**Kick-off: carton palletizer for packing lines**

We will develop a four-axis palletizing robot arm on its own control cabinet, with a vacuum gripper, delivered as one station. The customer supplies builders of packing lines, who roll it to the end of a line, connect it and sell it on as part of that line. Their buyers pack too little for a big palletizing cell but too much to stack by hand.

- Volume: 200 a year. It is a middle-priced product, so cost matters, but not before service life.
- Payload: 25 kg, gripper included. Cartons are closed and flat-topped, from 400 x 300 to 600 x 400 mm.
- Picking: 1.8 m from the waist axis, with carton tops about 1 m above the floor.
- Stacking: carton tops from 0.4 to 1.8 m above the floor, out to 1.4 m from the waist axis.
- Motion: 300° of swing at 130°/s or more, and 0.4 g at the gripper with full load.
- Life: 20,000 hours at full load.
- Standing area: 1.8 x 1.4 m at most, feet included. Mass: 550 kg at most. The floor is industrial concrete, and fixings into it are allowed.
- An operator works at one end while the arm runs. Neither an emergency stop nor a mains failure may drop the carton. ISO 10218-1 and EN 60204-1 apply, with safety functions to PL d.
- Given connections: 230 V three-phase, 16 A; air at 6 bar; 24 V signals and Ethernet to the line. The tool face is ISO 9409-1-63-4-M6, as some builders fit their own grippers.
- Place: dry halls, 5 to 40 °C, IP20.

We have the usual machine builder's shop for cutting, forming, welding, machining and assembly. Outside suppliers offer castings, forgings, extrusions, mouldings, gears, heat treatment, coatings and circuit boards.

## Design

**What the cartons ask of the arm**

1. **Load case.** I reckon with a 20 kg carton and a 6 kg gripper, 26 kg in all, and let the tool speed up and brake at 0.5 g at most. The wrist adds about 7 kg and the forearm about 17 kg.

2. **Arm lengths.** The upper arm is 935 mm, the forearm 1,020 mm, and the tool axis lies 100 mm ahead of the wrist pivot. With the elbow opened to 25° short of straight, the tool axis reaches √(935² + 1020² + 2 · 935 · 1020 · cos 25°) + 100 = 2,009 mm. The shoulder is 1,460 mm above the floor and the cups hang 310 mm below the wrist pivot. With the cups 0.4 m above the floor and the upper arm 85° forward, the reach is still 1.62 m.

**Keeping weight off the elbow**

3. **Both arm motors sit at the shoulder.** The alternative is a motor and reducer at the elbow, about 17 kg. At full reach J2 would then hold 33 kg at 1.91 m, the forearm at 1.15 m and that drive at 0.91 m: about 960 N m before the upper arm's own weight. The 141:1 reducer is rated at 784 N m. Instead, a 180 mm crank on the shoulder line drives an equal tail on the forearm through a 935 mm rod. The forearm's moment goes to J3, and I estimate 670 N m static at J2 and 370 at J3. At 0.5 g they need about 1,100 and 560 N m, against a peak of 1,960.

4. **Drive rod.** At the elbow's limit its lever is 180 · sin 25° = 76 mm, so it carries 560 / 0.076 = 7.4 kN. Its 25 x 30 mm shank sees 10 MPa, and would buckle only at about 93 kN.

5. **Rods keep the gripper level.** A wrist pitch motor would add a fifth drive at the worst radius. Two more parallelograms do the job with three links. Their arms are set at 143° and 45°, which leaves effective levers of at least 44 and 53 mm over the whole travel. All rod eyes are spherical and take up the errors of the weldments. One rod end is left-handed, so turning the forearm rod sets the level.

**A waist that lets the cables through**

6. **Hollow reducer, motor to one side.** A motor on the axis would force the cables to wind round the outside through 330°. I put the motor under the deck, 95 mm off the axis, and run the cables up a 48 mm bore with a twist loop below. At 0.5 g and full reach, 33 kg at 2.0 m and the forearm at 1.15 m give about 155 kg m² x 2.45 rad/s² = 380 N m, plus the upper arm. The reducer is rated at 490. The motor's 3,000 rpm through 122:1 allows 148°/s; I set 145.

7. **The cabinet is the pedestal.** A separate pedestal would need its own floor space beside the cabinet. A frame of 80 x 80 x 4 tube carries a 20 mm deck plate. Outriggers spread the feet.

**Plate and tube, machined after welding**

8. **Weldments.** Castings would need several large patterns and still need their bearing seats bored. At 200 a year, cut plate and sawn tube need no patterns. Everything that aligns an axis is finished after welding.
   - Upper arm: 80 x 80 x 6 tube, 1,100 N m / 37 cm³ = 30 MPa. The welds where the hub plates lap the tube decide its life, so their toes are burr-ground.
   - Forearm: a box of 3 mm sheet, 70 mm wide and 124 mm deep at the elbow axis, under 30 MPa at 560 N m even with the hole for the elbow's bearings taken as open.
   - Turret: two 20 mm cheeks, 180 mm apart, with both reducer seats bored in one set-up.

9. **One shoulder line for two axes.** The near plate of the upper arm bolts to J2's output. The far plate rides on a 120 mm thin-section bearing round the crank's hub, so the crank can turn between them.

10. **Elbow and wrist pivots.** The elbow has two taper rollers on a 35 mm shaft, clamped against the near fork plate only. The far plate stands 2 mm clear, so clamping does not spring the fork. The wrist has two sealed 6205 bearings.

**Holding the carton, and letting go only on command**

11. **Gripper.** 28 cups at about 37 N give 1,036 N. Lifting the carton at 0.5 g needs 20 · 1.5 · 9.81 = 294 N. The swing at 145°/s and 2.0 m pulls 20 · 2.53² · 2.0 = 256 N sideways, held by friction alone, so J1's speed at full reach must still be matched to the cartons' friction. The cups hang on two separate chambers with an ejector each, made from one aluminium extrusion with milled end caps.

12. **Tool turning.** A 400 W motor on a 50:1 strain-wave unit gives 45 N m. A 600 x 400 mm carton of 20 kg has 0.87 kg m² and reaches J4's 300°/s in 0.87 · 5.24 / 45 = 0.1 s, so this is ample.

13. **Stopping.** The drives brake at 0.5 g, then the motor brakes of J1 to J3 close and power is cut. The vacuum valves are normally open. A 6 kJ capacitor buffer carries the 24 V through a mains failure; the stop needs an estimated 170 J.

14. **The operator's end.** A PL d monitor reads the encoders of J1 to J3. J1 may pass ±120° only with the arm drawn back, and for now only slowly. Rubber and polyurethane stops lie just beyond the ranges of J1, J2 and J3.

**Bought parts:** servos, reducers, bearings, seals, rod ends, cups, ejectors, drives, controls and fasteners.

**Cables and hoses:** the lines of the two shoulder motors leave through a window in each cheek. Lines for the wrist and gripper follow the levelling and forearm rods in a sleeve; the gripper's then spiral round below the wrist to allow a full turn each way.

**Making**
- Frame, turret, arm, rods: sawn tube and bar, plasma-cut plate, bored and faced.
- Skins, doors, forearm: laser-cut and bent sheet.
- Shafts, pins, hubs, spacers: turned.
- Wrist, gear housing, gripper plates: milled aluminium.
- Skins are powder coated and arm weldments painted, with fits masked.

**Assembly**
1. Weld the top frame, mill its deck, complete and coat the cabinet.
2. Fit the waist reducer, gear housing and motor, then the turret.
3. Fit the levelling rod and near reducer. Lower the upper arm with its crank between the cheeks, then fit the far reducer and the motors.
4. Set the elbow bearings with shims on the bench; fit lever, forearm and drive rod.
5. Fit the wrist, level it, and add gripper, controls and harness.
6. Zero the encoders with one 6 mm pin; test brakes and safety limits.
7. Level and anchor on site.

For service, each shoulder motor comes off outward, once the arm is propped, as its brake goes with it, and the waist motor downward. Doors and end hatch open the cabinet.

**Check against the brief**
- Payload 25 kg: met, 26 kg reckoned.
- Picking reach 1.8 m: met, 2.0 m. Stacking reach 1.4 m: met, 1.62 m at the lowest layer and √(1909² - 650²) + 100 = 1,895 mm at the highest.
- Swing of 300°: met, 330°. Speed of 130°/s: met within ±120°, at 145°/s where the cartons' friction allows it; missed beyond that, where the monitor allows only 10°/s to protect the operator. Before release, and behind the screen named under the weak spots, the monitor is set to let J1 run at 130°/s until it has to brake for ±150°, with the arm drawn back and the carton clear of the screen. The largest carton has that room: with J2 40° back and the forearm 25° above level, the tool axis is 1020 · cos 25° + 100 - 935 · sin 40° = 423 mm from the waist axis. At ±150° a carton held square to the cabinet then reaches 423 · cos 30° + 300 = 667 mm toward the operator, and the console's top begins at 731 mm.
- 0.4 g with full load: met by calculation, at 0.5 g.
- Smallest carton: met; the gripper reaches 134 mm from its axis, inside the carton's 150.
- Standing area: met, 1.63 x 1.26 m of 1.8 x 1.4.
- Mass: estimated at 447 kg of 550, to be weighed.
- 20,000 hours: to be tested. I estimate about 23,000 for the arm's welds, and have no figure yet for reducers, bearings and harness; the first two must be worked out from the duty cycle.
- Carton held in an emergency stop: to be tested. In a mains failure: missed if the compressor fails too, as the ejectors use air throughout and the carton drops in the end. An air tank with a check valve, not in the model yet, must be added, large enough to hold the carton until it is taken off.
- Supply: not shown; 4 kW is 10 A per phase at a power factor of 1, but 16 A at 0.63, near that of plain drive rectifiers. Line chokes are to be worked out before release. Air, signals and Ethernet: met, each has its inlet or socket. Tool face: met, four M6 on 63 mm.
- Operator at one end while the arm runs: missed until that screen is in place, then to be tested. ISO 10218-1, EN 60204-1, PL d, IP20 and 5 to 40 °C: to be tested, after a heat sum for the cabinet with its braking resistors.
- Price: not costed.

**Weak spots, and what each needs**
- A stop at peak torque tips with 5.6 kN m, about twice what the weight holds, so the floor anchors are not optional.
- If a drive itself trips, the brake may stop the arm at 2 g or more and throw the carton. The fence must hold it. Toward the operator, a fixed clear screen above the console, joined to the fence on both sides, must do the same before release; it is not in the model yet. Its height, its posts and its strength against a thrown carton are still to be worked out. With the upper arm upright and the forearm fully raised, the carton's top hangs 1460 + 935 + 1020 · sin 25° - 310 = 2,516 mm above the floor, and J1 can throw it toward the operator from there. With J2 fully back it still hangs at 2.3 m, but the drive rod and the forearm's tail then pass over the console at about 2.0 m. A higher screen therefore costs J2 some backward travel while the elbow is over the console.
- The elbow's own buffer cannot take a full-speed overrun; the monitor must slow the arm first, to a speed I have yet to work out.
- The waist stop bends in a full-speed crash and is then replaced.
- J4 has no brake, so the gripper can turn when power is off. Apart from friction, only its spiral lines would end that turn; this stays open until the wrist motor has a brake.

design.py (build123d, millimetres) builds the pieces and their assembly, and ends with product, the parts list, where each made piece names the folder of its shop programs. Its other words: bodies: what moves as one, the first standing still; joins: how the copies of a body hold; joints: a tree, each at 0 in the pose drawn; stops: copies that meet at the end of a range; loops: pins that close a linkage; couples: gears, screws, belts and cables; cables: drawn only; order: each copy with the way it comes from, and how far; show: about six seconds of the product at work; stands: false if it is held, hung or bolted down; mounted: what a wall, door or bench holds; carries: the load of its use; yearly: how many are made in a year; spec: the ratings, loads, sizes and flows of such a product; drives: what moves each axis; tools: tool points with their payload; unit: two parts of one bought reducer or screw. Part 1 of 5:

FILE: design.py
"""Four-axis parallel-link palletizing robot, 25 kg, on its control cabinet, with a vacuum gripper."""
from functools import cache
from math import cos, hypot, radians, sin, tan

from build123d import *


# ---------------------------------------------------------------- axes and pose
DECK = 1168  # top of the deck plate
SHOULDER_H, UPPER_L, FORE_L, CRANK_L, WRIST_L = 293, 935, 1020, 180, 100
PLATE = 20
ANCHOR_R, ANCHOR_A = 195, 143  # first levelling parallelogram
EAR_R, EAR_A = 155, 45  # second levelling parallelogram
WAIST_POSE, ARM_POSE, FORE_POSE, TOOL_POSE = -12, 89, -43.5, 5


def polar(r, angle, about=(0, 0)):
    return (about[0] + r * cos(radians(angle)), about[1] + r * sin(radians(angle)))


def bolt_circle(d, count, start=0, about=(0, 0)):
    return [polar(d / 2, start + 360 * k / count, about) for k in range(count)]


def corners(x, y, about=(0, 0)):
    return [(about[0] + i * x, about[1] + j * y) for i, j in ((1, 1), (-1, 1), (-1, -1), (1, -1))]


# ---------------------------------------------------------------- standard sizes
G18, G14 = 9.7, 13.2  # ISO 228 G1/8 and G1/4
PITCH = {3: 0.5, 4: 0.7, 5: 0.8, 6: 1, 8: 1.25, 10: 1.5, 12: 1.75, 14: 2, 20: 2.5, G18: 0.907, G14: 1.337}
CORE = {3: 2.5, 4: 3.3, 5: 4.2, 6: 5, 8: 6.8, 10: 8.5, 12: 10.2, 14: 12, 20: 17.5, G18: 8.8, G14: 11.8}
CLEAR = {3: 3.4, 4: 4.5, 5: 5.5, 6: 6.6, 8: 9, 10: 11, 12: 13.5}
HEAD = {3: 5.5, 4: 7, 5: 8.5, 6: 10, 8: 13, 10: 16, 12: 18}
KEY = {3: 2.5, 4: 3, 5: 4, 6: 5, 8: 6, 10: 8, 12: 10}
NUT = {4: (7, 3.2), 6: (10, 5.2), 10: (16, 8), 14: (21, 7), 18: (24, 4), 20: (30, 10)}  # across flats, height
BEARING = {"GE15": (15, 26, 9), "GE25": (25, 42, 16), "CRBH3510": (35, 60, 10), "6205": (25, 52, 15), "32907": (35, 55, 14), "61814": (70, 90, 10), "61824": (120, 150, 16)}
CIRCLIP = {"GE15": (27.2, 1.3, 23), "GE25": (44.5, 1.85, 37), "CRBH3510": (63, 2.15, 53)}  # DIN 472 groove and width; bore of the shoulder
EYE_HALF = {name: BEARING[name][2] / 2 for name in CIRCLIP}  # from the middle of an eye to its shoulder
BALL_D, BALL_HALF, LINK_BALL_D, LINK_BALL_HALF = 35.5, 10, 22, 6  # inner rings of the GE25, and of the GE15 and the rod ends
CLINCH_HOLE = 5.4  # for a self-clinching nut M4
LEAD, SLIP, PLAY = 0.5, 0.04, 0.3  # lead-in; clearance of a pilot; end play of a pilot or pin
PUSH, GRIP, CUP_GRIP = 0.02, 0.01, 0.04  # clearance of a shaft or pin; interference of a bearing ring (M7), and of a taper roller's cup (P7)
BUSH_GRIP = 0.03  # interference of a spacer in its socket
FACED = 1  # depth of the faces that are milled on the weldments for the reducers and the elbow
SEAL_LEAD, SEAL_RAMP = (1.2, 30), 20  # depth and slope of the lead-in of a seal's bore; slope of the ramp that opens its lip (DIN 3760)
MASTER_D = 6  # one pin zeroes all four encoders, through a pair of reamed holes at each axis


def seat_d(name):
    return BEARING[name][1] - (CUP_GRIP if name == "32907" else GRIP)


# ---------------------------------------------------------------- servos and reducers, inside
SERVO, SERVO_PILOT, SERVO_SHAFT, SERVO_SHAFT_L, SERVO_FLANGE_T = 130, 110, 22, 55, 12
SERVO_BOLTS, SERVO_TAP, SERVO_PILOT_L = bolt_circle(145, 4, 45), 16, 5
SERVO_BODY, SERVO_BRAKE, SERVO_END = 98, 140, 168  # from the flange face
SERVO_TIES, SERVO_LUG, BRAKE_SCREWS = bolt_circle(128, 4, 30), 6, bolt_circle(92, 6, 30)
SMALL, SMALL_PILOT, SMALL_SHAFT, SMALL_L = 60, 50, 14, 100
SMALL_BOLTS = bolt_circle(70, 4, 45)
RV_PILOT, RV_FLANGE, RV_OUT, RV_SPIGOT, RV_SEAT, RV_BACK, RV_L = 160, 190, 128, 50, 50, 68, 74  # lengths from the output face
RV_CASE_BOLTS, RV_OUT_BOLTS, RV_DOWEL = bolt_circle(175, 12, 0), bolt_circle(100, 12, 15), 36
RV_OWN_BOLTS, RV_OWN_SINK = bolt_circle(175, 4, 45), (11, 7)  # hold the case while the motor flange is off
SPIGOT_L, INPUT_D, GEAR_TIP = 4, 35, 14
FLANGE_RIM, FLANGE_T, FLANGE_NECK, FLANGE_FLATS, SEAL_D, SEAL_W = 20, 77, 158, 32, 52, 7
RV_REAR, MOTOR_FACE = RV_OUT + 20, RV_BACK + FLANGE_T
O_RING_LEAD = (1.5, 30)  # depth and slope of the cone that leads the motor flange over the reducer's O-ring
FLANGE_PORTS, WAIST_INLET, WAIST_OUTLET, PORT_TAP = bolt_circle(142, 2, 90), (45, 45), (-70, 0), 10  # M6; grease goes in below each reducer and comes out above it
J1_CASE, J1_H, J1_PILOT, J1_SPIGOT, J1_OFFSET, J1_TUBE = 220, 50, 176, 100, 95, 55
J1_CASE_BOLTS, J1_OUT_BOLTS, J1_DOWEL = bolt_circle(198, 12, 15), bolt_circle(140, 12, 15), 70
GEARBOX, GEARBOX_R, GEARBOX_TOP = (-165, 120, 120, 67), 30, FACED - PLATE  # rear, front, half width, height
GEARBOX_REBATE = (100, 15)  # ahead of this x and below this depth: lets the housing come down past the nose's floor
GEARBOX_BOLTS, GEARBOX_END_BOLTS, GEAR_ROOM, PINION_ROOM, GEAR_ROOM_H = corners(88, 88), [(-155, 35), (-155, -35)], 160, 70, 25
GEAR_SEAT, GEAR_RELIEF, TUBE_SEAL = (BEARING["61814"][1] + PUSH, BEARING["61814"][2]), (84, 2), (70, 8)  # diameters and depths, each below the one before
CORD_D, CORD_GROOVE, CORD_RADII, PAD_R = 3, (4, 2.3), (113, 42), 31.5  # O-ring round both gear rooms; corners of the face that it seals on
PINION_SEAL, GEARBOX_DOWELS, DOWEL_DEPTH = (45, 62, 7), [(-150, 80), (-150, -80)], 36  # the dowels guide the housing 9 before the cable tube meets its seal
HOUSING_TAP, TUBE_PASSAGE, PINION_PASSAGE, SHAFT_PASSAGE = 28, J1_TUBE + 2, PINION_SEAL[0] + 3, INPUT_D + 5
J4_PILOT, J4_FLANGE, J4_OUT_Z, J4_TAP = 86, 110, 24, 9.5
J4_CASE_BOLTS, J4_OUT_BOLTS = bolt_circle(100, 8, 22.5), bolt_circle(63, 4, 22.5)
TOOL_D, TOOL_T, TOOL_RECESS, TOOL_BOLTS, TOOL_DOWEL = 80, 16, 40, bolt_circle(63, 4, 45), (31.5, 0)  # ISO 9409-1-63-4-M6

# ---------------------------------------------------------------- turret
BOSS_D, BOSS_T, CABLE_BORE, GROMMET_D, FOOT = 198, 14, 50, 70, 300
BOSS_NECK = (GROMMET_D - 2, 6)  # centres the boss in the foot for welding
OUTLET_HOLE, WAIST_MASTER, MASTER_DEPTH = 14, (132, 132), 10
FOOT_Z = J1_H + 1 + BOSS_T
FOOT_TOP = FOOT_Z + PLATE - SHOULDER_H  # seen from the shoulder axis
CHEEK_IN, CHEEK_R, CHEEK_FRONT, TOE, WALL_H, WALL_T = 90, 122, 112, 134, 50, 12
TAB_W, TAB_TOP, MASTER_R = 82, 148, 139
TAB_HOLES = [(x, MASTER_R) for x in (-24, 0, 24)]
WINDOW, WINDOW_Y, SADDLE_AT, SADDLE_BORE, SADDLE_REACH = (64, 42), -170, (0, -137), 22, 26
RING_D, RING_BORE, RING_H, RIB_X, RIB_MITRE = 230, 210, 30, 99, 59
RIB_L = -FOOT_TOP - (RING_D / 2 - RIB_X * sin(radians(RIB_MITRE))) / cos(radians(RIB_MITRE))
ANCHOR, ANCHOR_EYE = polar(ANCHOR_R, ANCHOR_A), 30
# Polyurethane bushes (outside, pin, length). The front one ends J2 at 40.4 back and 86 forward, and J3 at 26 above level and 106 below, always on a lever of 147. An overrun at full load and speed
# (160 J with the rotor) squeezes it 9, with some 55 kN; its post lies in the far cheek and a bracket, and holds 135 kN. The one at the back only joins in at 42
BUFFER, FRONT_BUFFER, BUFFER_AT, FRONT_BUFFER_AT = (28, 20, 24), (55, 30, 80), (-134, 47), polar(150, -23)
POST_ROOT, BUFFER_TAP, BUFFER_LOBE, BUFFER_GRIP = 26, 26, 30, 0.7
FRONT_POST_HOLE, FRONT_POST_SOCKET, FRONT_POST_TAP, BRACE_BACK = FRONT_BUFFER[1] + 0.5, 14, 38, 84
FRONT_POST_L = CHEEK_IN + PLATE / 2 + FRONT_POST_SOCKET
BRACKET_HOLE = (-123, 21)
# The waist stop's rubber ends J1 at 166 each way. In a crash at full speed (560 J) its upright folds at 42 kN, which puts 46 kN on the dog's screw, less than half of what breaks it.
# The axis monitor keeps the arm off the operator; the spare holes take two stops for 121 each way, where a site has no use for the rest
STOP_A, STOP_R, STOP, STOP_H, STOP_T, STOP_FOOT, STOP_BOLT, SPARE_STOP = -35, 146, 25, 61, 18, (100, 19), 34, 45
STOP_BUFFER, STOP_BUFFER_H, STOP_SINK = (25, 10), 48, (20, 1)
STOP_HOLES = [polar(s * STOP_BOLT, a + 90, polar(STOP_R, a)) for a in (STOP_A, STOP_A - SPARE_STOP, STOP_A + SPARE_STOP) for s in (1, -1)]
DOG_D, DOG_L, DOG_SINK, DOG_FLANGE = 30, 20, (20, 8), (48, 6)  # the flange lies in a pocket of the foot, which takes the shear
DOG_AT = polar(STOP_R - 4, STOP_A + 180)

# ---------------------------------------------------------------- upper arm, crank, lever and rods
ARM, ARM_WALL, ARM_FROM, ARM_TO, ARM_MITRE = 80, 6, 185, 755, 22
HUB_R, HUB_NECK, HUB_KNEE, HUB_TO, HUB_PIN_HOLE, HUB_SHOULDER = 95, 76, 162, 245, (116, 44), 142
HUB_SEAT, HUB_COLLAR = (seat_d("61824"), BEARING["61824"][2] + 2), 5.5  # the bearing finds its own place along the seat
# Two horns of the crank and two of the bearing plate meet the front buffer with radial faces. The crank's also meet a buffer on the upper arm when the forearm is 65.4 off square;
# the links would touch at 67, so the axis monitor lets the elbow near it only slowly
HORN_L, HORN_TIP, CRANK_HORNS, CRANK_HORN_ROOT, ARM_HORNS, ARM_HORN_ROOT, HUB_RIM = 160, 28, (120.5, -86.5), 62, (-164, -16.5), 42, 120
ELBOW_BUFFER, ELBOW_STOP_AT, ELBOW_STOP_L = (37, 25, 24), polar(96, -73), 45
ARM_MASTER, CRANK_MASTER = (MASTER_R, 0), polar(MASTER_R, -80)  # under the tab's middle hole with the arm upright and the forearm 10 below level
HUB_PIN_HOLES, FORK_W, FORK_L = [(HUB_PIN_HOLE[0], s * HUB_PIN_HOLE[1]) for s in (1, -1)], 76, 257
RIM_HOLES = [HUB_PIN_HOLES[0], polar(100, -125)]  # the bearing plate's own pair
FORK_CUTTER, FORK_CUTTER_R, FORK_RELIEF = 125, 53, (36, 3)  # the side cutter that faces the near fork plate, and how far it passes beside the eye; reach and depth of the far one's relief
ARM_OUT = ARM / 2 + PLATE
OUTPUT_Y = ARM_OUT - FACED  # output faces of the shoulder reducers
CRANK_IN, CRANK_W, CRANK_DISC = 17, 70, 130
HUB_L = OUTPUT_Y - CRANK_IN - PLATE
ROD_T, ROD_W, ROD_EYE, ROD_EYE_FLAT = 25, 30, 68, 29  # the flat on the upper eye
LEVEL_Y, LEVEL_EYE, LEVEL_OFFSET = 76, 50, 34
LEVER_HUB, LEVER_W = 84, 48
PIN_SEAT, ROD_SEAT, LINK_SOCKET, PIN_STEP, LINK_STEP, LINK_GAP, LEVER_SPACER_D = 3, 5, 20, 30, 18, 8, 40
CAP_H, CAP_SINK = 24, (20, 13)
EAR_PIN = polar(EAR_R, EAR_A)
LEVER_HOLES, CRANK_HOLES = [polar(110, ANCHOR_A), polar(90, EAR_A)], [polar(100, 107), polar(100, -73)]
TIE_D, TIE_WALL, TIE_TAP, ROD_END_L = 20, 4, 30, 43
ROD_END_H = 63  # ISO 12240-4, series E, size 15
TIE_L = FORE_L - 2 * ROD_END_L

# ---------------------------------------------------------------- forearm
FORE_W, FORE_T, FORE_R, FORE_TAPER, BULKHEAD, TAIL_T = 70, 3, 37, 2.8, -47, 15
BOSS_OD, BOSS_L, BOSS_BORE, BOTTOM_R = 66, 74, 46, 4
ELBOW_SEAL, CUP_SHOULDER, CAGE_ROOM, PRELOAD_SHIM, WRIST_SUNK = (42, 55, 7), 50, 4, 1, 4
SEAT_DEPTH = {"32907": BEARING["32907"][2] + ELBOW_SEAL[2], "6205": BEARING["6205"][2] + WRIST_SUNK}
SHIM = (ARM - BOSS_L) / 2


def fore_top(x, inset=0):
    return (FORE_R - inset + (FORE_L - x) * sin(radians(FORE_TAPER))) / cos(radians(FORE_TAPER))


TAIL = [(-150, fore_top(-150)), (-255, 40), (-255, -8), (-238, -27), (-110, -27), (BULKHEAD - 5, -FORE_R)]
TAIL_PIN = (-CRANK_L, 0)
BOTTOM_PATH = [(FORE_L, FORE_T / 2 - FORE_R), (BULKHEAD + FORE_T / 2, FORE_T / 2 - FORE_R), (BULKHEAD + FORE_T / 2, fore_top(BULKHEAD + FORE_T, FORE_T))]
FORE_VENTS, NIPPLE_HOLE = [(FORE_L - 32, 15), (FORE_L - 32, -15)], 12

# ---------------------------------------------------------------- wrist and gripper
WRIST_HALF, WRIST_R, WRIST_LOW, WRIST_FRONT, WRIST_CHAMFER, WRIST_HEEL = 62, 34, -50, 160, 30, 33
WRIST_SLOT, WRIST_POCKET, WRIST_FLOOR, POCKET_R = 42, 138, -35, 10.5
WRIST_GAP, WRIST_FLARE = ARM + 0.15, (4, 1)  # the ears close on the spacers under the shaft's screw; length and depth of their lead-in
EAR_T, EAR_EYE, EAR_BOLTS = 12, 20, [(58, 12), (112, 12), (112, -18)]
CLAMP_AT, CLAMP_REACH, CLAMP_TAP, WRIST_EARTH, EARTH_TAP = (149, 30), 35, 10, (149, -6), 14
GUIDE_Y, GUIDE_W, GUIDE_T, GUIDE_BOLTS, GUIDE_DROP, GUIDE_A, GUIDE_L = 22, 20, 3, (-2, -20), 34, -60, 78  # holds the harness clear of the turning top plate
# The spiral cable lies inside the spiral hose (radius, turns). Their axis points at J4's, under the top plate and 14 clear of the probe
HOSE_COIL, CABLE_COIL, COIL_AXIS, COIL_END = (26, 6), (18, 9), (1, -135), 63
CLIP_AT, CLIP_REACH, CLIP_BORE, CLIP_H, TOOL_MASTER = (58, 3), 16, 16, 60, (-52, 52)
TOOL_SINK, TOOL_PILOT_L = (11, 7), 3
TOP_PLATE, TOP_T, POSTS, POST_D, POST_L = 120, 12, corners(38, 48), 16, 107
POST_HOLE, POST_TAP, POST_SINK, STUD_L, BODY_TAP, CAP_TAP = 10.2, 18, 18.4, 10, 12, 10
LOW_PLATE, LOW_T, BODY_BOLTS, SPARE_HOLE, SPARE_TAP = (130, 200), 15, corners(50, 94), (-42, 0), 8
BODY_L, BODY_W, BODY_H, BODY_SIDE, BODY_SKIN = 224, 200, 50, 16, 7
BODY_TOP = -TOP_T - POST_L - LOW_T
CUPS, CUP_H = [(32 * i, 50 * j - 75) for i in range(-3, 4) for j in range(4)], 36
ELBOW_PORTS, CAP_BOLTS, CAP_PLUGS, CAP_T = [(-95, 75), (-95, -14)], corners(95, 17), [(y, 0) for y in (-50, -22, 22, 50)], 8
GASKET_T, CAP_FOOT, BED_HALF = 2, 1.4, 91  # the feet of a cap leave its gasket squeezed by 30 %
EJECTORS, EJECTOR_BOLT, SWITCH_AT, SWITCH_HOLE = [(0, 20), (0, -20)], 26, (-52, 21), 11
JUNCTION_AT, JUNCTION_PORTS = (0, 80), (-15, -5, 5, 15)
PROBE_AT, PROBE_BOLTS, PROBE_L, PROBE_H, PROBE_TIP, PROBE_STROKE = (12, -118), [(0, -84), (24, -84)], 97, 30, 9, 20

# ---------------------------------------------------------------- cabinet
REAR, FRONT, NOSE, HALF, SKIN = -963, 105, 220, 245, 2
ROOF, NOSE_LOW, FLOOR, KNEE_Z = DECK - PLATE + SKIN, 1059, 180, 1195
EDGE_R, LIP, FLOOR_SUNK = 8, 20, 14
PANEL_HALF = HALF - LIP
SLOPE, SCREEN_L, HORN_T = 62, 301, 103
KNEE = (REAR, KNEE_Z)
PEAK = polar(SCREEN_L, SLOPE, KNEE)
BACK = polar(HORN_T, SLOPE - 90, PEAK)
BACK_L = (BACK[1] - ROOF) / sin(radians(SLOPE))
ROOT = polar(-BACK_L, SLOPE, BACK)
TUBE, TUBE_WALL, BAR, BAR_T = 80, 4, 40, 10
FRAME_Y, RAIL_Z = HALF - SKIN - TUBE / 2, ROOF - SKIN - TUBE / 2
POST_X, CROSS_X, RAIL_X = (REAR + SKIN + TUBE / 2, FRONT - SKIN - TUBE / 2), (-835, -230, 176), (REAR + 9, NOSE - 4)
BEAM_X, OUTRIGGER, PAD_T, FOOT_Y, CASTOR_Y = (REAR, 420), 1100, 20, 580, 480
OUTRIGGER_X = (BEAM_X[0] - TUBE / 2, BEAM_X[1] + TUBE / 2)
DECK_REAR, DECK_SINK, LUG_HOLE, LUG_T = -230, (15, 10), 68, 6
DOOR_X, DOOR_Z, DOOR_W, DOOR_H, DOOR_GAP, DOOR_T, DOOR_DEPTH, PIVOT_IN = -428.5, 624, 880, 856, 2.5, 1.5, 24, 14
PIVOT_X, LOCK_X = DOOR_X + DOOR_W / 2 - PIVOT_IN, DOOR_X - DOOR_W / 2 + 28
PIVOT_BLOCK, PIVOT_L, PIVOT_THREAD = 12, 10, 11  # ISO 7379 shoulder screw 8 x 10
DOOR_LIFT = DOOR_Z - DOOR_H / 2 - FLOOR - PIVOT_BLOCK
KEEPER, BUMPER, BUMPER_AT = (28, 80, 3), (12, 25), (-860, 28)  # the bumper is squeezed 2.5, and holds the cam against the keeper
SIDE_HOLES = [(-931, 1156), (-912, 1156)]
HATCH_W, HATCH_H, HATCH_Z = 386, 800, 651
HATCH_BOLTS = [(x, z) for x in (-181, 181) for z in (HATCH_Z - 370, HATCH_Z, HATCH_Z + 170)]
BUTTON_Z, STOP_Y, BUTTON_Y = 1112, 0, (143, -68, -132)
RELEASE_AT = [(x, 700) for x in (-75, -25, 25, 75)]  # key switch and three buttons that release the brakes
ISOLATOR_AT, SIGN_AT, HANDLE_Y, HANDLE_Z, HANDLE_OUT, HANDLE_D = (0, 947), (108, 908), 215, 1046, 86, 32
SCREEN, SCREEN_S, SCREEN_CUT, SCREEN_STUDS = (412, 254), 154, (376, 220), corners(197, 60)
LAMP_AT, LAMP_BOLTS, LAMP_D, LAMP_NECK, LAMP_H = (100, 34), bolt_circle(45, 3, 90), 38, 132, 206
SERVICE, SERVICE_BOLTS = (416, 200), corners(190, 112)
FAN_AT, FAN_BOLTS, INLET_AT, INLET_BOLTS, AIR_AT = (0, 520), corners(52.5, 52.5), (-90, 290), corners(26, 26), (90, 230)
LOOM_AT, LOOM_D, GATE_AT, REGULATOR_AT, REGULATOR_BOLTS = (0, 310), 34, (-90, 400), (130, 360), [(-18, 70), (18, 70)]
LINE_AT, NETWORK_AT = (-90, 440), (-90, 480)
SOCKETS = [GATE_AT, LINE_AT, NETWORK_AT]
BACKPLATE, BACKPLATE_AT, BACKPLATE_T, BAR_Z = (780, 660), (-460, 650), 4, (350, 950)
BACKPLATE_BOLTS = corners(260, 300, BACKPLATE_AT)
UNITS = {  # width, height, depth and places on the backplate
    "Servo drive": (85, 170, 170, [(-260, 800), (-360, 800), (-460, 800)]),
    "Wrist drive": (45, 170, 140, [(-545, 800)]),
    "Controller": (150, 170, 60, [(-700, 800)]),
    "Axis monitor": (45, 100, 110, [(-812, 800)]),
    "Breaker": (54, 90, 70, [(-800, 580)]),
    "Mains filter": (60, 130, 55, [(-710, 580)]),
    "Contactor": (45, 80, 90, [(-620, 580), (-540, 580)]),
    "Safety relay": (45, 100, 110, [(-470, 580)]),
    "Power supply": (60, 125, 110, [(-400, 580)]),
    "Supply buffer": (126, 124, 117, [(-295, 580)]),
    "Distribution block": (70, 80, 50, [(-185, 580)]),
    "Wrist breaker": (54, 90, 70, [(-112, 580)]),
    "Brake resistor": (40, 160, 22, [(-182, 800), (-138, 800), (-94, 800)]),
    "Fuse block": (72, 90, 70, [(-560, 435)]),
    "Earth block": (90, 30, 30, [(-700, 420)]),
}
UNIT_BOLTS = [(x, z + s * (h / 2 + 7)) for w, h, d, places in UNITS.values() for x, z in places for s in (1, -1)]
BOARD, BOARD_AT, BOARD_BOLTS, BOARD_GAP = (120, 70), (-420, 430), corners(55, 30), 8
BOARD_T, SUPPLY_PLUG, CONTROL_PLUG, VALVE_PLUG, BRAKE_PLUGS = 1.6, (38, 24), (-30, 24), (30, -24), [(-2 - 20 * k, -24) for k in range(3)]
SLEEVE_D, ROD_TIES, LEVEL_TIES, BRACKET_TIE = 26, (230, 385, 530, 680, 830), (155, 465, 775), -146
MOUNT, MOUNT_BRIDGE, MOUNT_SCREW, MOUNT_TAP = (24, 14, 6), 3, -10, 8
MOUNT_HOLES = [(s + MOUNT_SCREW, 0) for s in LEVEL_TIES]


# ================================================================ features
def top(z):
    return Plane.XY.offset(z)


def under(z=0):
    """The plane at height z, looking down; its x and y are the piece's x and -y."""
    return Plane((0, 0, z), (1, 0, 0), (0, 0, -1))


def drill(plane, places, d, depth=None, point=False):
    with Locations(*[plane.location * Pos(*p) for p in places]):
        if depth:
            Cylinder(d / 2, depth, align=(Align.CENTER, Align.CENTER, Align.MAX), mode=Mode.SUBTRACT)
        else:
            Hole(d / 2)
        if point:
            with Locations((0, 0, -depth)):
                Cone(0, d / 2, 0.3 * d, align=(Align.CENTER, Align.CENTER, Align.MAX), mode=Mode.SUBTRACT)


def tap(plane, places, size, depth):
    """A blind thread, with its core hole three pitches deeper."""
    drill(plane, places, size, depth)
    drill(plane, places, CORE[size], depth + 3 * PITCH[size], point=True)


def countersink(plane, places, d, across):
    with Locations(*[plane.location * Pos(*p) for p in places]):
        Cone(d / 2, across / 2, (across - d) / 2, align=(Align.CENTER, Align.CENTER, Align.MAX), mode=Mode.SUBTRACT)


def seat(plane, places, d, depth=None):
    """A fitting bore with its lead-in."""
    drill(plane, places, d, depth)
    countersink(plane, places, d, d + 2 * LEAD)


def seal_seat(plane, places, d, width):
    """The bore of a lip seal, which lies on its floor, wholly under the lead-in."""
    deep, slope = SEAL_LEAD
    drill(plane, places, d, deep + width)
    with Locations(*[plane.location * Pos(*p) for p in places]):
        Cone(d / 2, d / 2 + deep * tan(radians(slope)), deep, align=(Align.CENTER, Align.CENTER, Align.MAX), mode=Mode.SUBTRACT)


def ramp(tip, d):
    """The length of the cone that opens a seal's lip from the tip's diameter to the shaft's."""
    return (d - tip) / 2 / tan(radians(SEAL_RAMP))


def eye(t, places, name):
    """A bearing seat in the middle of a plate, between a shoulder and a circlip."""
    half, (groove, groove_w, shoulder) = EYE_HALF[name], CIRCLIP[name]
    drill(top(t), places, shoulder)
    seat(top(t), places, seat_d(name), t / 2 + half)
    drill(top(t / 2 + half + groove_w), places, groove, groove_w)


def pin_socket(t, places, d, hole, depth=PIN_SEAT):
    drill(top(t), places, hole)
    seat(top(t), places, d, depth + PLAY)


def master_hole(plane, place):
    drill(plane, [place], MASTER_D, MASTER_DEPTH + 1)
    drill(plane, [place], MASTER_D - 0.2, MASTER_DEPTH + 2, point=True)


def grease_ports(plane, places, depth):
    drill(plane, places, 6, PORT_TAP)
    drill(plane, places, CORE[6], depth)


def turn(profile, leads=(), lead=LEAD):
    """Revolves a half section of (radius, z) about z; the corners numbered in leads are chamfered."""
    with BuildSketch(Plane.XZ, mode=Mode.PRIVATE) as half:
        Polygon(*profile, align=None)
        if leads:
            chamfer([v for v in half.vertices() if any(hypot(v.X - profile[k][0], v.Y - profile[k][1]) < 1e-6 for k in leads)], lead)
    revolve(half.sketch, Axis.Z)


def collar(bore, d, z0, z1):
    return [(bore / 2, z0), (d / 2, z0), (d / 2, z1), (bore / 2, z1)]


def block(w, h, z0, z1, at=(0, 0), r=0, mode=Mode.ADD):
    with BuildSketch(top(z0), mode=Mode.PRIVATE) as plan, Locations(at):
        RectangleRounded(w, h, r) if r else Rectangle(w, h)
    extrude(plan.sketch, z1 - z0, mode=mode)


def prism(across, z0, z1, sides=6, mode=Mode.ADD):
    with BuildSketch(top(z0), mode=Mode.PRIVATE) as plan:
        RegularPolygon(across / 2, sides, major_radius=False, rotation=180 / sides if sides != 6 else 0)
    extrude(plan.sketch, z1 - z0, mode=mode)


def round_bar(d, z0, z1, places=((0, 0),), plane=Plane.XY):
    with Locations(*[plane.location * Pos(*p, (z0 + z1) / 2) for p in places]):
        Cylinder(d / 2, z1 - z0)


def corners_at(sketch, places):
    return [sketch.vertices().sort_by_distance((*p, 0))[0] for p in places]


def tangent(centre, r, point, side):
    """Where a line from the point touches the circle."""
    dx, dy = point[0] - centre[0], point[1] - centre[1]
    d2 = dx * dx + dy * dy
    run = side * (d2 - r * r) ** 0.5
    return (centre[0] + r * (r * dx - run * dy) / d2, centre[1] + r * (r * dy + run * dx) / d2)


def folded(path, t, r):
    """The section of a bent sheet about its middle line; r is the inside radius."""
    with BuildSketch(mode=Mode.PRIVATE) as section:
        with BuildLine() as line:
            FilletPolyline(*path, radius=r + t / 2)
        trace(line.line, t)
    return section.sketch


def lip(a, b, t, r, height):
    """A flange bent down from the edge a-b of a sheet whose outer face is z = 0; the sheet lies left of a-b."""
    way = Vector(b[0] - a[0], b[1] - a[1], 0)
    across = Plane((*a, 0), (way.Y, -way.X, 0), -way)
    with BuildSketch(across, mode=Mode.PRIVATE) as section:
        with BuildLine():
            RadiusArc((0, 0), (r + t, -r - t), r + t)
            Polyline((r + t, -r - t), (r + t, -height), (r, -height), (r, -r - t))
            RadiusArc((r, -r - t), (0, -t), -r)
            Line((0, -t), (0, 0))
        make_face()
    extrude(section.sketch, way.length, dir=way.normalized())


def box_tube(w, wall, z0, z1):
    block(w, w, z0, z1, r=2 * wall)
    block(w - 2 * wall, w - 2 * wall, z0, z1, r=wall, mode=Mode.SUBTRACT)


def tube_face(w):
    """The +y face of a tube that lies along z: its x is the tube's z."""
    return Plane((0, w / 2, 0), (0, 0, 1), (0, 1, 0))


# ================================================================ cabinet frame
def make_floor_beam():
    with BuildPart() as beam:
        box_tube(TUBE, TUBE_WALL, *BEAM_X)
    return beam.part


def make_top_rail():
    with BuildPart() as rail:
        box_tube(TUBE, TUBE_WALL, *RAIL_X)
    return rail.part


def make_front_post():
    with BuildPart() as post:
        box_tube(TUBE, TUBE_WALL, FLOOR, RAIL_Z - TUBE / 2)
    return post.part


POST_HOLES = [(z, s * (FRAME_Y - x)) for x, z in HATCH_BOLTS if x > 0 for s in (1, -1)]


def make_rear_post():
    with BuildPart() as post:
        add(make_front_post())
        drill(tube_face(TUBE), POST_HOLES, 4, TUBE_WALL)
    return post.part


def make_cross_tube():
    with BuildPart() as tube:
        box_tube(TUBE, TUBE_WALL, TUBE / 2 - FRAME_Y, FRAME_Y - TUBE / 2)
    return tube.part


def make_outrigger():
    with BuildPart() as tube:
        box_tube(TUBE, TUBE_WALL, -OUTRIGGER / 2, OUTRIGGER / 2)
    return tube.part


def make_beam_cap():
    with BuildPart() as cap:
        block(TUBE - 4, TUBE - 4, 0, 3, r=6)
        drill(top(3), [(0, 0)], 5)  # vent
    return cap.part


def make_foot_pad():
    with BuildPart() as pad:
        block(TUBE - 10, FOOT_Y - CASTOR_Y + 60, 0, PAD_T, (0, (FOOT_Y + CASTOR_Y) / 2), 10)
        drill(top(PAD_T), [(0, FOOT_Y)], 20)
        drill(top(PAD_T), [(0, CASTOR_Y)], 12)
    return pad.part


BAR_HOLES = [(x, 0) for x, z in BACKPLATE_BOLTS[:2]]


def make_mounting_bar():
    with BuildPart() as bar:
        block(BAR, BAR_T, *POST_X)
        drill(tube_face(BAR_T), BAR_HOLES, 6)
    return bar.part


def gearbox_plan(more, r):
    rear, front, half, _ = GEARBOX
    with BuildSketch(mode=Mode.PRIVATE) as plan, Locations(((front + rear) / 2, 0)):
        RectangleRounded(front - rear + 2 * more, 2 * half + 2 * more, r)
    return plan.sketch


def make_deck_plate():
    with BuildPart() as deck:
        block(NOSE - DECK_REAR, 2 * PANEL_HALF, -PLATE, 0, ((NOSE + DECK_REAR) / 2, 0), 5)
        drill(top(0), [(0, 0)], J1_CASE + 4, FACED)
        extrude(top(-PLATE) * gearbox_plan(2, PAD_R), FACED, mode=Mode.SUBTRACT)
        seat(top(-FACED), [(0, 0)], J1_PILOT)
        drill(top(0), GEARBOX_DOWELS, 8)
        drill(top(0), J1_CASE_BOLTS + GEARBOX_BOLTS + GEARBOX_END_BOLTS, CLEAR[8])
        drill(under(-PLATE), J1_CASE_BOLTS, *DECK_SINK)
        drill(top(0), GEARBOX_END_BOLTS, *DECK_SINK)
        drill(top(0), STOP_HOLES, 12)
        master_hole(top(0), WAIST_MASTER)
    return deck.part


# ================================================================ cabinet skin
def inside(corner, depth, *ways):
    """The point that lies so deep inside two edges of the console, given by their directions."""
    return polar(depth / cos(radians((ways[0] - ways[1]) / 2)), sum(ways) / 2 - 90, corner)


SIDE_KNEE, SIDE_PEAK, SIDE_BACK = inside(KNEE, EDGE_R, 90, SLOPE), inside(PEAK, EDGE_R, SLOPE, SLOPE - 90), polar(-EDGE_R, SLOPE, BACK)
SIDE_OUTLINE = [(REAR + EDGE_R, FLOOR - 25), (FRONT - EDGE_R, FLOOR - 25), (FRONT - EDGE_R, NOSE_LOW), (NOSE, NOSE_LOW), (NOSE, ROOF - EDGE_R),
                polar(-EDGE_R / sin(radians(SLOPE)), SLOPE, ROOT), SIDE_BACK, SIDE_PEAK, SIDE_KNEE]
SIDE_LIPS = [((FRONT - EDGE_R, FLOOR + 2), (FRONT - EDGE_R, NOSE_LOW - 3)), ((NOSE, ROOF - EDGE_R), (ROOT[0] + 11, ROOF - EDGE_R)),
             (SIDE_BACK, SIDE_PEAK), (SIDE_PEAK, SIDE_KNEE), (SIDE_KNEE, (REAR + EDGE_R, FLOOR + 2))]
CONSOLE_PATH = [(REAR + SKIN / 2, FLOOR + 2), inside(KNEE, SKIN / 2, 90, SLOPE), inside(PEAK, SKIN / 2, SLOPE, SLOPE - 90), polar(-SKIN / 2, SLOPE, BACK)]
NOSE_PATH = [(FRONT, NOSE_LOW + SKIN / 2), (NOSE - SKIN / 2, NOSE_LOW + SKIN / 2), (NOSE - SKIN / 2, ROOF - EDGE_R)]


def console_face(origin, angle):
    """A face of the console in the side's frame: x across the cabinet, y along the face at the angle, z outward."""
    return Plane((*origin, 0), (0, 0, 1), (*polar(1, angle + 90), 0))


END_FACE, SCREEN_FACE, HORN_FACE = console_face((REAR, 0), 90), console_face(KNEE, SLOPE), console_face(PEAK, SLOPE - 90)
BACK_FACE = console_face(BACK, SLOPE + 180)


def side_sketch():
    with BuildSketch(mode=Mode.PRIVATE) as side:
        Polygon(*SIDE_OUTLINE, align=None)
        fillet(corners_at(side, [(NOSE, NOSE_LOW)]), EDGE_R)
        with Locations((DOOR_X, DOOR_Z)):
            RectangleRounded(DOOR_W + 2 * DOOR_GAP, DOOR_H + 2 * DOOR_GAP, 3, mode=Mode.SUBTRACT)
        with Locations(*SIDE_HOLES):
            Circle(2.5, mode=Mode.SUBTRACT)
    return side.sketch


@cache
def make_near_side():
    with BuildPart() as side:
        extrude(side_sketch(), -SKIN)
        for a, b in SIDE_LIPS:
            lip(a, b, SKIN, EDGE_R - SKIN, LIP)
    return side.part


def make_far_side():
    with BuildPart() as side:
        add(mirror(make_near_side(), Plane.XY, mode=Mode.PRIVATE))
    return side.part


def console_holes():
    """The openings of the console's three faces, each in its own plane."""
    with BuildSketch(mode=Mode.PRIVATE) as end:
        with Locations((0, HATCH_Z)):
            RectangleRounded(HATCH_W + 4, HATCH_H + 4, 5)
        with Locations(*[(-y, BUTTON_Z) for y in (STOP_Y, *BUTTON_Y)]):
            Circle(22.5 / 2)  # IEC 60947-5-1 mounting hole
        with Locations((HANDLE_Y, HANDLE_Z), (-HANDLE_Y, HANDLE_Z)):
            Circle(6)  # plug welds to the posts, under the handle's feet
    with BuildSketch(mode=Mode.PRIVATE) as screen, Locations((0, SCREEN_S)):
        RectangleRounded(*SCREEN_CUT, 3)
        with Locations(*SCREEN_STUDS):
            Circle(CLEAR[4] / 2)
    with BuildSketch(mode=Mode.PRIVATE) as horn, Locations(LAMP_AT):
        Circle(6)
        with Locations(*LAMP_BOLTS):
            Circle(CLINCH_HOLE / 2)
    return end.sketch, screen.sketch, horn.sketch


def make_console():
    with BuildPart() as console:
        extrude(folded(CONSOLE_PATH, SKIN, EDGE_R - SKIN), PANEL_HALF, both=True)
        for face, holes in zip((END_FACE, SCREEN_FACE, HORN_FACE), console_holes()):
            extrude(face * holes, -SKIN, mode=Mode.SUBTRACT)
    return console.part


SERVICE_AT = (0, BACK_L / 2 - 4)
SERVICE_HOLES = [(x, y + SERVICE_AT[1]) for x, y in SERVICE_BOLTS]


def make_console_back():
    with BuildPart() as back:
        with BuildSketch() as plan:
            Polygon((SKIN - HALF, SKIN), (HALF - SKIN, SKIN), (HALF - SKIN, BACK_L), (SKIN - HALF, BACK_L), align=None)
            fillet(plan.vertices().group_by(Axis.Y)[0], EDGE_R - SKIN)
        extrude(amount=-SKIN)
        block(*SERVICE, -SKIN, 0, SERVICE_AT, 8, Mode.SUBTRACT)  # service opening
        drill(top(0), SERVICE_HOLES, CLINCH_HOLE)
    return back.part


def make_service_cover():
    with BuildPart() as cover:
        block(SERVICE[0] + 24, SERVICE[1] + 42, 0, SKIN, r=6)
        drill(top(SKIN), SERVICE_BOLTS, CLEAR[4])
    return cover.part


def make_roof():
    with BuildPart() as roof:
        block(DECK_REAR - ROOT[0] + 4, 2 * PANEL_HALF, -SKIN, 0, ((DECK_REAR + ROOT[0] - 4) / 2, 0))
    return roof.part


def make_floor_sheet():
    with BuildPart() as floor:
        block(FRONT - REAR - 2 * SKIN, 2 * FRAME_Y - TUBE, 0, SKIN, ((FRONT + REAR) / 2, 0))
    return floor.part


WALL_HOLES = [(x + u, y + v) for (u, v), bolts in ((FAN_AT, FAN_BOLTS), (INLET_AT, INLET_BOLTS), (REGULATOR_AT, REGULATOR_BOLTS)) for x, y in bolts]


def make_front_wall():
    with BuildPart() as wall:
        block(2 * PANEL_HALF, NOSE_LOW - FLOOR - 2, -SKIN, 0, (0, (NOSE_LOW + FLOOR + 2) / 2))
        block(2 * FRAME_Y - TUBE - 1, FLOOR_SUNK + 2, -SKIN, 0, (0, FLOOR + 1 - FLOOR_SUNK / 2))  # closes the front between the floor beams
        drill(top(0), [FAN_AT], 112)
        drill(top(0), [INLET_AT], 48)
        drill(top(0), [AIR_AT, *SOCKETS], 16.5)
        drill(top(0), [LOOM_AT], CLEAR[6])
        drill(top(0), WALL_HOLES, CLINCH_HOLE)
        with BuildSketch() as vents, Locations((0, 900)), GridLocations(90, 14, 3, 6):
            SlotOverall(76, 6)
        extrude(amount=-SKIN, mode=Mode.SUBTRACT)
    return wall.part


def make_nose_cover():
    with BuildPart() as cover:
        extrude(folded(NOSE_PATH, SKIN, EDGE_R - SKIN), HALF - SKIN, both=True)
    return cover.part


def make_gusset():
    with BuildPart() as gusset:
        with BuildSketch():
            Polygon((0, 0), (0, -200), (4, -200), (NOSE - FRONT - EDGE_R, -6), (NOSE - FRONT - EDGE_R, 0), align=None)
        extrude(amount=10)
    return gusset.part


def make_end_hatch():
    with BuildPart() as hatch:
        block(HATCH_W, HATCH_H, -SKIN, 0, (0, HATCH_Z), 3)
        drill(top(0), HATCH_BOLTS, CLEAR[4] + 0.5)
        drill(top(0), [ISOLATOR_AT, *RELEASE_AT], 22.5)
    return hatch.part


DOOR_R, PIVOT_BORE = 2, 8.3
DOOR_FLAT = corners(DOOR_W / 2 - DOOR_R - DOOR_T, DOOR_H / 2 - DOOR_R - DOOR_T)
DOOR_LIPS = list(zip(DOOR_FLAT, DOOR_FLAT[1:] + DOOR_FLAT[:1]))


def door_sketch():
    with BuildSketch(mode=Mode.PRIVATE) as face:
        Polygon(*DOOR_FLAT, align=None)
        with Locations((LOCK_X - DOOR_X, 0)):
            Circle(20.3 / 2, mode=Mode.SUBTRACT)
    return face.sketch


def make_door():
    with BuildPart() as door:
        extrude(door_sketch(), -DOOR_T)
        for a, b in DOOR_LIPS:
            lip(a, b, DOOR_T, DOOR_R, DOOR_DEPTH)
        drill(Plane.XZ, [(PIVOT_X - DOOR_X, -PIVOT_IN)], PIVOT_BORE)
    return door.part


def make_door_pivot():
    with BuildPart() as pivot:
        turn([(0, 0), (6.5, 0), (6.5, 5.5), (0, 5.5)], (2,))
        turn([(0, 0), (0, -PIVOT_L - PIVOT_THREAD), (3, -PIVOT_L - PIVOT_THREAD), (3, -PIVOT_L), (4, -PIVOT_L), (4, 0)], (2,))
        prism(4, 2, 5.5, mode=Mode.SUBTRACT)
    return pivot.part


def make_pivot_block():
    with BuildPart() as pad:
        block(30, 20, 0, PIVOT_BLOCK, r=3)
        drill(top(PIVOT_BLOCK), [(0, 0)], 6)
    return pad.part


def make_door_washer():  # carries the door, and sets its height
    with BuildPart() as washer:
        turn(collar(8.2, 16, 0, DOOR_LIFT))
    return washer.part


def make_keeper():
    with BuildPart() as keeper:
        block(*KEEPER[:2], 0, KEEPER[2], (KEEPER[0] / 2, 0), 2)
    return keeper.part


HANDLE_R, HANDLE_WALL = 50, 2.5
HANDLE_PATH = [(0, -HANDLE_Y), (-HANDLE_OUT, -HANDLE_Y), (-HANDLE_OUT, HANDLE_Y), (0, HANDLE_Y)]


def make_handle():
    with BuildPart() as handle:
        with BuildLine():
            FilletPolyline(*HANDLE_PATH, radius=HANDLE_R)
        with BuildSketch(Plane.YZ), Locations((-HANDLE_Y, 0)):
            Circle(HANDLE_D / 2)
            Circle(HANDLE_D / 2 - HANDLE_WALL, mode=Mode.SUBTRACT)
        sweep()
    return handle.part


BOARD_HOLES = [(x + BOARD_AT[0], y + BOARD_AT[1]) for x, y in BOARD_BOLTS]


def make_backplate():
    with BuildPart() as plate:
        block(*BACKPLATE, 0, BACKPLATE_T, BACKPLATE_AT, 6)
        drill(top(BACKPLATE_T), BACKPLATE_BOLTS, CLEAR[6])
        drill(top(BACKPLATE_T), UNIT_BOLTS, 4)
        drill(top(BACKPLATE_T), BOARD_HOLES, 3)
    return plate.part


def make_output_board():  # switches three brakes and two vacuum valves
    with BuildPart() as board:
        block(*BOARD, 0, BOARD_T)
        drill(top(BOARD_T), BOARD_BOLTS, 3.2)
    return board.part


# ================================================================ waist
PINION_AT, J1_MOTOR_Z = (-J1_OFFSET, 0), GEARBOX_TOP - GEARBOX[3]
J1_MOTOR_BOLTS = [(x - J1_OFFSET, y) for x, y in SERVO_BOLTS]


def cord_line():
    """The middle of the O-ring's groove."""
    big, small = CORD_RADII
    apex = (-J1_OFFSET * big / (big - small), 0)
    (x0, y0), (x1, y1) = tangent((0, 0), big, apex, -1), tangent(PINION_AT, small, apex, -1)
    with BuildLine(mode=Mode.PRIVATE) as cord:
        ThreePointArc((x0, -y0), (big, 0), (x0, y0))
        Line((x0, y0), (x1, y1))
        ThreePointArc((x1, y1), (-J1_OFFSET - small, 0), (x1, -y1))
        Line((x1, -y1), (x0, -y0))
    return cord.wire()


RELIEF_TOP = GEAR_ROOM_H + GEAR_SEAT[1]
TUBE_SEAL_TOP = RELIEF_TOP + GEAR_RELIEF[1]


def make_gear_housing():
    h = GEARBOX[3]
    with BuildPart() as housing:
        extrude(gearbox_plan(0, GEARBOX_R), -h)
        block(100, 2 * GEARBOX[2], -h, -GEARBOX_REBATE[1], (GEARBOX_REBATE[0] + 50, 0), mode=Mode.SUBTRACT)
        with BuildSketch(Plane.XZ, mode=Mode.PRIVATE) as groove, Locations((CORD_RADII[0], 0)):
            Rectangle(CORD_GROOVE[0], 2 * CORD_GROOVE[1])
        sweep(Plane.XZ * groove.sketch_local, cord_line(), mode=Mode.SUBTRACT)
        drill(top(0), [(0, 0)], GEAR_ROOM, GEAR_ROOM_H)
        drill(top(0), [PINION_AT], PINION_ROOM, GEAR_ROOM_H)
        drill(top(0), [(0, 0)], TUBE_PASSAGE)
        seat(top(-GEAR_ROOM_H), [(0, 0)], *GEAR_SEAT)
        drill(top(-RELIEF_TOP), [(0, 0)], *GEAR_RELIEF)
        seal_seat(top(-TUBE_SEAL_TOP), [(0, 0)], *TUBE_SEAL)
        drill(top(0), [PINION_AT], PINION_PASSAGE)
        seal_seat(top(-GEAR_ROOM_H), [PINION_AT], *PINION_SEAL[1:])
        tap(top(0), GEARBOX_BOLTS + GEARBOX_END_BOLTS, 8, HOUSING_TAP)
        drill(top(0), GEARBOX_DOWELS, 8.03, DOWEL_DEPTH + 1)
        drill(top(0), GEARBOX_DOWELS, 7.8, DOWEL_DEPTH + 2, point=True)
        grease_ports(under(-h), [(WAIST_INLET[0], -WAIST_INLET[1])], h - GEAR_ROOM_H)
        seat(under(-h), [PINION_AT], SERVO_PILOT, SERVO_PILOT_L + PLAY)
        tap(under(-h), J1_MOTOR_BOLTS, 8, SERVO_TAP)
    return housing.part


TUBE_HEAD, TUBE_BORE, TUBE_TIP, TUBE_L = 60, 48, 51.3, J1_H + 1 + SPIGOT_L - J1_MOTOR_Z


def make_cable_tube():
    head = (TUBE_HEAD - SLIP) / 2
    with BuildPart() as tube:
        turn([(TUBE_BORE / 2, 0), (TUBE_BORE / 2, -TUBE_L), (TUBE_TIP / 2, -TUBE_L), (J1_TUBE / 2, ramp(TUBE_TIP, J1_TUBE) - TUBE_L),
              (J1_TUBE / 2, -12 - SPIGOT_L), (head, -12 - SPIGOT_L), (head, 0)], (0, 1, 5))
    return tube.part


def stop_sketch(sole=0):
    long, high = STOP_FOOT
    with BuildSketch(mode=Mode.PRIVATE) as side:
        with Locations((0, high)):
            Rectangle(long, high + sole, align=(Align.CENTER, Align.MAX))
        Rectangle(STOP_T, STOP_H, align=(Align.CENTER, Align.MIN))
        fillet(corners_at(side, [(s * STOP_T / 2, high) for s in (1, -1)]), 6)
    return side.sketch


STOP_SOLE, STOP_FACE = Plane((0, 0, STOP / 2), (1, 0, 0), (0, -1, 0)), Plane((STOP_T / 2, 0, STOP / 2), (0, 1, 0), (1, 0, 0))

STOP_BOLTS = [(STOP_BOLT, 0), (-STOP_BOLT, 0)]


def make_waist_stop():
    with BuildPart() as stop:
        extrude(stop_sketch(), STOP)
        drill(STOP_SOLE, STOP_BOLTS, CLEAR[12])
        drill(Plane((0, STOP_FOOT[1], STOP / 2), (1, 0, 0), (0, 1, 0)), STOP_BOLTS, *STOP_SINK)
        drill(STOP_FACE, [(STOP_BUFFER_H, 0)], 6)
    return stop.part


def make_stop_dog():
    bore, flange, sunk = CLEAR[12] / 2, (DOG_FLANGE[0] - SLIP) / 2, DOG_FLANGE[1]
    with BuildPart() as dog:
        turn([(bore, -sunk), (flange, -sunk), (flange, 0), (DOG_D / 2, 0), (DOG_D / 2, DOG_L), (bore, DOG_L)], (1, 3, 4), 1)
        drill(top(DOG_L), [(0, 0)], *DOG_SINK)
    return dog.part


# ================================================================ turret
def make_foot_boss():
    with BuildPart() as boss:
        turn([(CABLE_BORE / 2, BOSS_T), (CABLE_BORE / 2, SPIGOT_L + PLAY), (J1_SPIGOT / 2, SPIGOT_L + PLAY), (J1_SPIGOT / 2, 0), (BOSS_D / 2, 0), (BOSS_D / 2, BOSS_T)], (1, 3, 4))
        turn(collar(CABLE_BORE, BOSS_NECK[0], BOSS_T, BOSS_T + BOSS_NECK[1]))
        drill(top(BOSS_T), J1_OUT_BOLTS, CLEAR[10])
        drill(top(BOSS_T), [(J1_DOWEL, 0)], 8)
        grease_ports(top(BOSS_T), [WAIST_OUTLET], BOSS_T)
    return boss.part


def make_turret_foot():
    with BuildPart() as foot:
        block(FOOT, FOOT, 0, PLATE, r=20)
        drill(top(PLATE), [(0, 0)], GROMMET_D)
        drill(top(PLATE), J1_OUT_BOLTS, CLEAR[10])
        drill(top(PLATE), [DOG_AT], 12)
        seat(under(), [(DOG_AT[0], -DOG_AT[1])], *DOG_FLANGE)
        drill(top(PLATE), [WAIST_OUTLET], OUTLET_HOLE)
        drill(top(PLATE), [WAIST_MASTER], MASTER_D)
    return foot.part


def cheek_sketch(ear):
    with BuildSketch(mode=Mode.PRIVATE) as cheek:
        Circle(CHEEK_R)
        Polygon((-CHEEK_R, 0), (-CHEEK_R, FOOT_TOP), (TOE, FOOT_TOP), (TOE, FOOT_TOP + WALL_H), (CHEEK_FRONT, FOOT_TOP + WALL_H), (CHEEK_FRONT, 0), align=None)
        if ear:
            root, crown = (-CHEEK_R, -5), polar(CHEEK_R, 100)
            Polygon(root, (0, 0), crown, tangent(ANCHOR, ANCHOR_EYE, crown, 1), tangent(ANCHOR, ANCHOR_EYE, root, -1), align=None)
            with Locations(ANCHOR):
                Circle(ANCHOR_EYE)
            high, low = (CHEEK_FRONT, FRONT_BUFFER_AT[1] + 2 * BUFFER_LOBE), (CHEEK_FRONT, FRONT_BUFFER_AT[1] - 2 * BUFFER_LOBE)
            Polygon(high, low, tangent(FRONT_BUFFER_AT, BUFFER_LOBE, low, 1), tangent(FRONT_BUFFER_AT, BUFFER_LOBE, high, -1), align=None)
            with Locations(FRONT_BUFFER_AT):
                Circle(BUFFER_LOBE)
        else:
            Rectangle(TAB_W, TAB_TOP, align=(Align.CENTER, Align.MIN))
        with Locations((0, WINDOW_Y)):
            RectangleRounded(*WINDOW, 8, mode=Mode.SUBTRACT)
    return cheek.sketch


def make_near_cheek():
    with BuildPart() as cheek:
        extrude(cheek_sketch(False), PLATE)
        drill(top(PLATE), [(0, 0)], RV_FLANGE + 4, FACED)
        seat(top(PLATE - FACED), [(0, 0)], RV_PILOT)
        drill(top(PLATE), RV_CASE_BOLTS, 8)
        drill(top(PLATE), RV_OWN_BOLTS, 6)
        drill(top(PLATE), TAB_HOLES, MASTER_D)
        drill(top(PLATE), [SADDLE_AT], 5)
    return cheek.part


def make_far_cheek():
    with BuildPart() as cheek:
        extrude(cheek_sketch(True), PLATE)
        drill(under(), [(0, 0)], RV_FLANGE + 4, FACED)
        seat(under(FACED), [(0, 0)], RV_PILOT)
        drill(top(PLATE), RV_CASE_BOLTS, 8)
        drill(top(PLATE), RV_OWN_BOLTS, 6)
        pin_socket(PLATE, [ANCHOR], LINK_SOCKET, 8)
        pin_socket(PLATE, [BUFFER_AT], LINK_SOCKET, CLEAR[12])
        seat(under(), [(FRONT_BUFFER_AT[0], -FRONT_BUFFER_AT[1])], FRONT_POST_HOLE)
        drill(top(PLATE), [BRACKET_HOLE, SADDLE_AT], 5)
    return cheek.part


def make_buffer_post():
    """z = 0 lies on the far cheek; a screw from outside draws the spigot into its socket."""
    d, shank, length = BUFFER
    spigot, tip = (LINK_SOCKET - SLIP) / 2, POST_ROOT + length
    with BuildPart() as post:
        turn([(0, -PIN_SEAT), (spigot, -PIN_SEAT), (spigot, 0), (d / 2, 0), (d / 2, POST_ROOT), (shank / 2, POST_ROOT), (shank / 2, tip), (0, tip)], (1, 6))
        drill(under(-PIN_SEAT), [(0, 0)], CORE[12])
        drill(under(-PIN_SEAT), [(0, 0)], 12, BUFFER_TAP)
    return post.part


def make_front_buffer_post():  # goes in through the far cheek; a screw keeps it in the bracket's socket
    with BuildPart() as post:
        turn(collar(0, FRONT_BUFFER[1], 0, FRONT_POST_L), (1, 2), 1)
        tap(top(FRONT_POST_L), [(0, 0)], 12, FRONT_POST_TAP)
    return post.part


def make_buffer_bracket():  # stands on the foot and the front wall, midway between the cheeks
    ledge = FOOT_TOP + WALL_H
    front, back, heel, nook = (TOE, ledge), (BRACE_BACK, ledge), (TOE - WALL_T, FOOT_TOP), (TOE - WALL_T, ledge)
    with BuildPart() as bracket:
        with BuildSketch() as plan:
            Polygon(back, (BRACE_BACK, FOOT_TOP), heel, nook, front,
                    tangent(FRONT_BUFFER_AT, BUFFER_LOBE, front, 1), tangent(FRONT_BUFFER_AT, BUFFER_LOBE, back, -1), align=None)
            with Locations(FRONT_BUFFER_AT):
                Circle(BUFFER_LOBE)
            chamfer(corners_at(plan, [heel]), 8)  # clears the wall's weld
            with Locations(nook):
                Circle(3, mode=Mode.SUBTRACT)
        extrude(amount=PLATE)
        drill(top(PLATE), [FRONT_BUFFER_AT], CLEAR[12])
        seat(under(), [(FRONT_BUFFER_AT[0], -FRONT_BUFFER_AT[1])], FRONT_POST_HOLE, FRONT_POST_SOCKET)
    return bracket.part


def make_cheek_ring():
    with BuildPart() as ring:
        turn(collar(RING_BORE, RING_D, 0, RING_H), (2, 3), 1.5)
    return ring.part
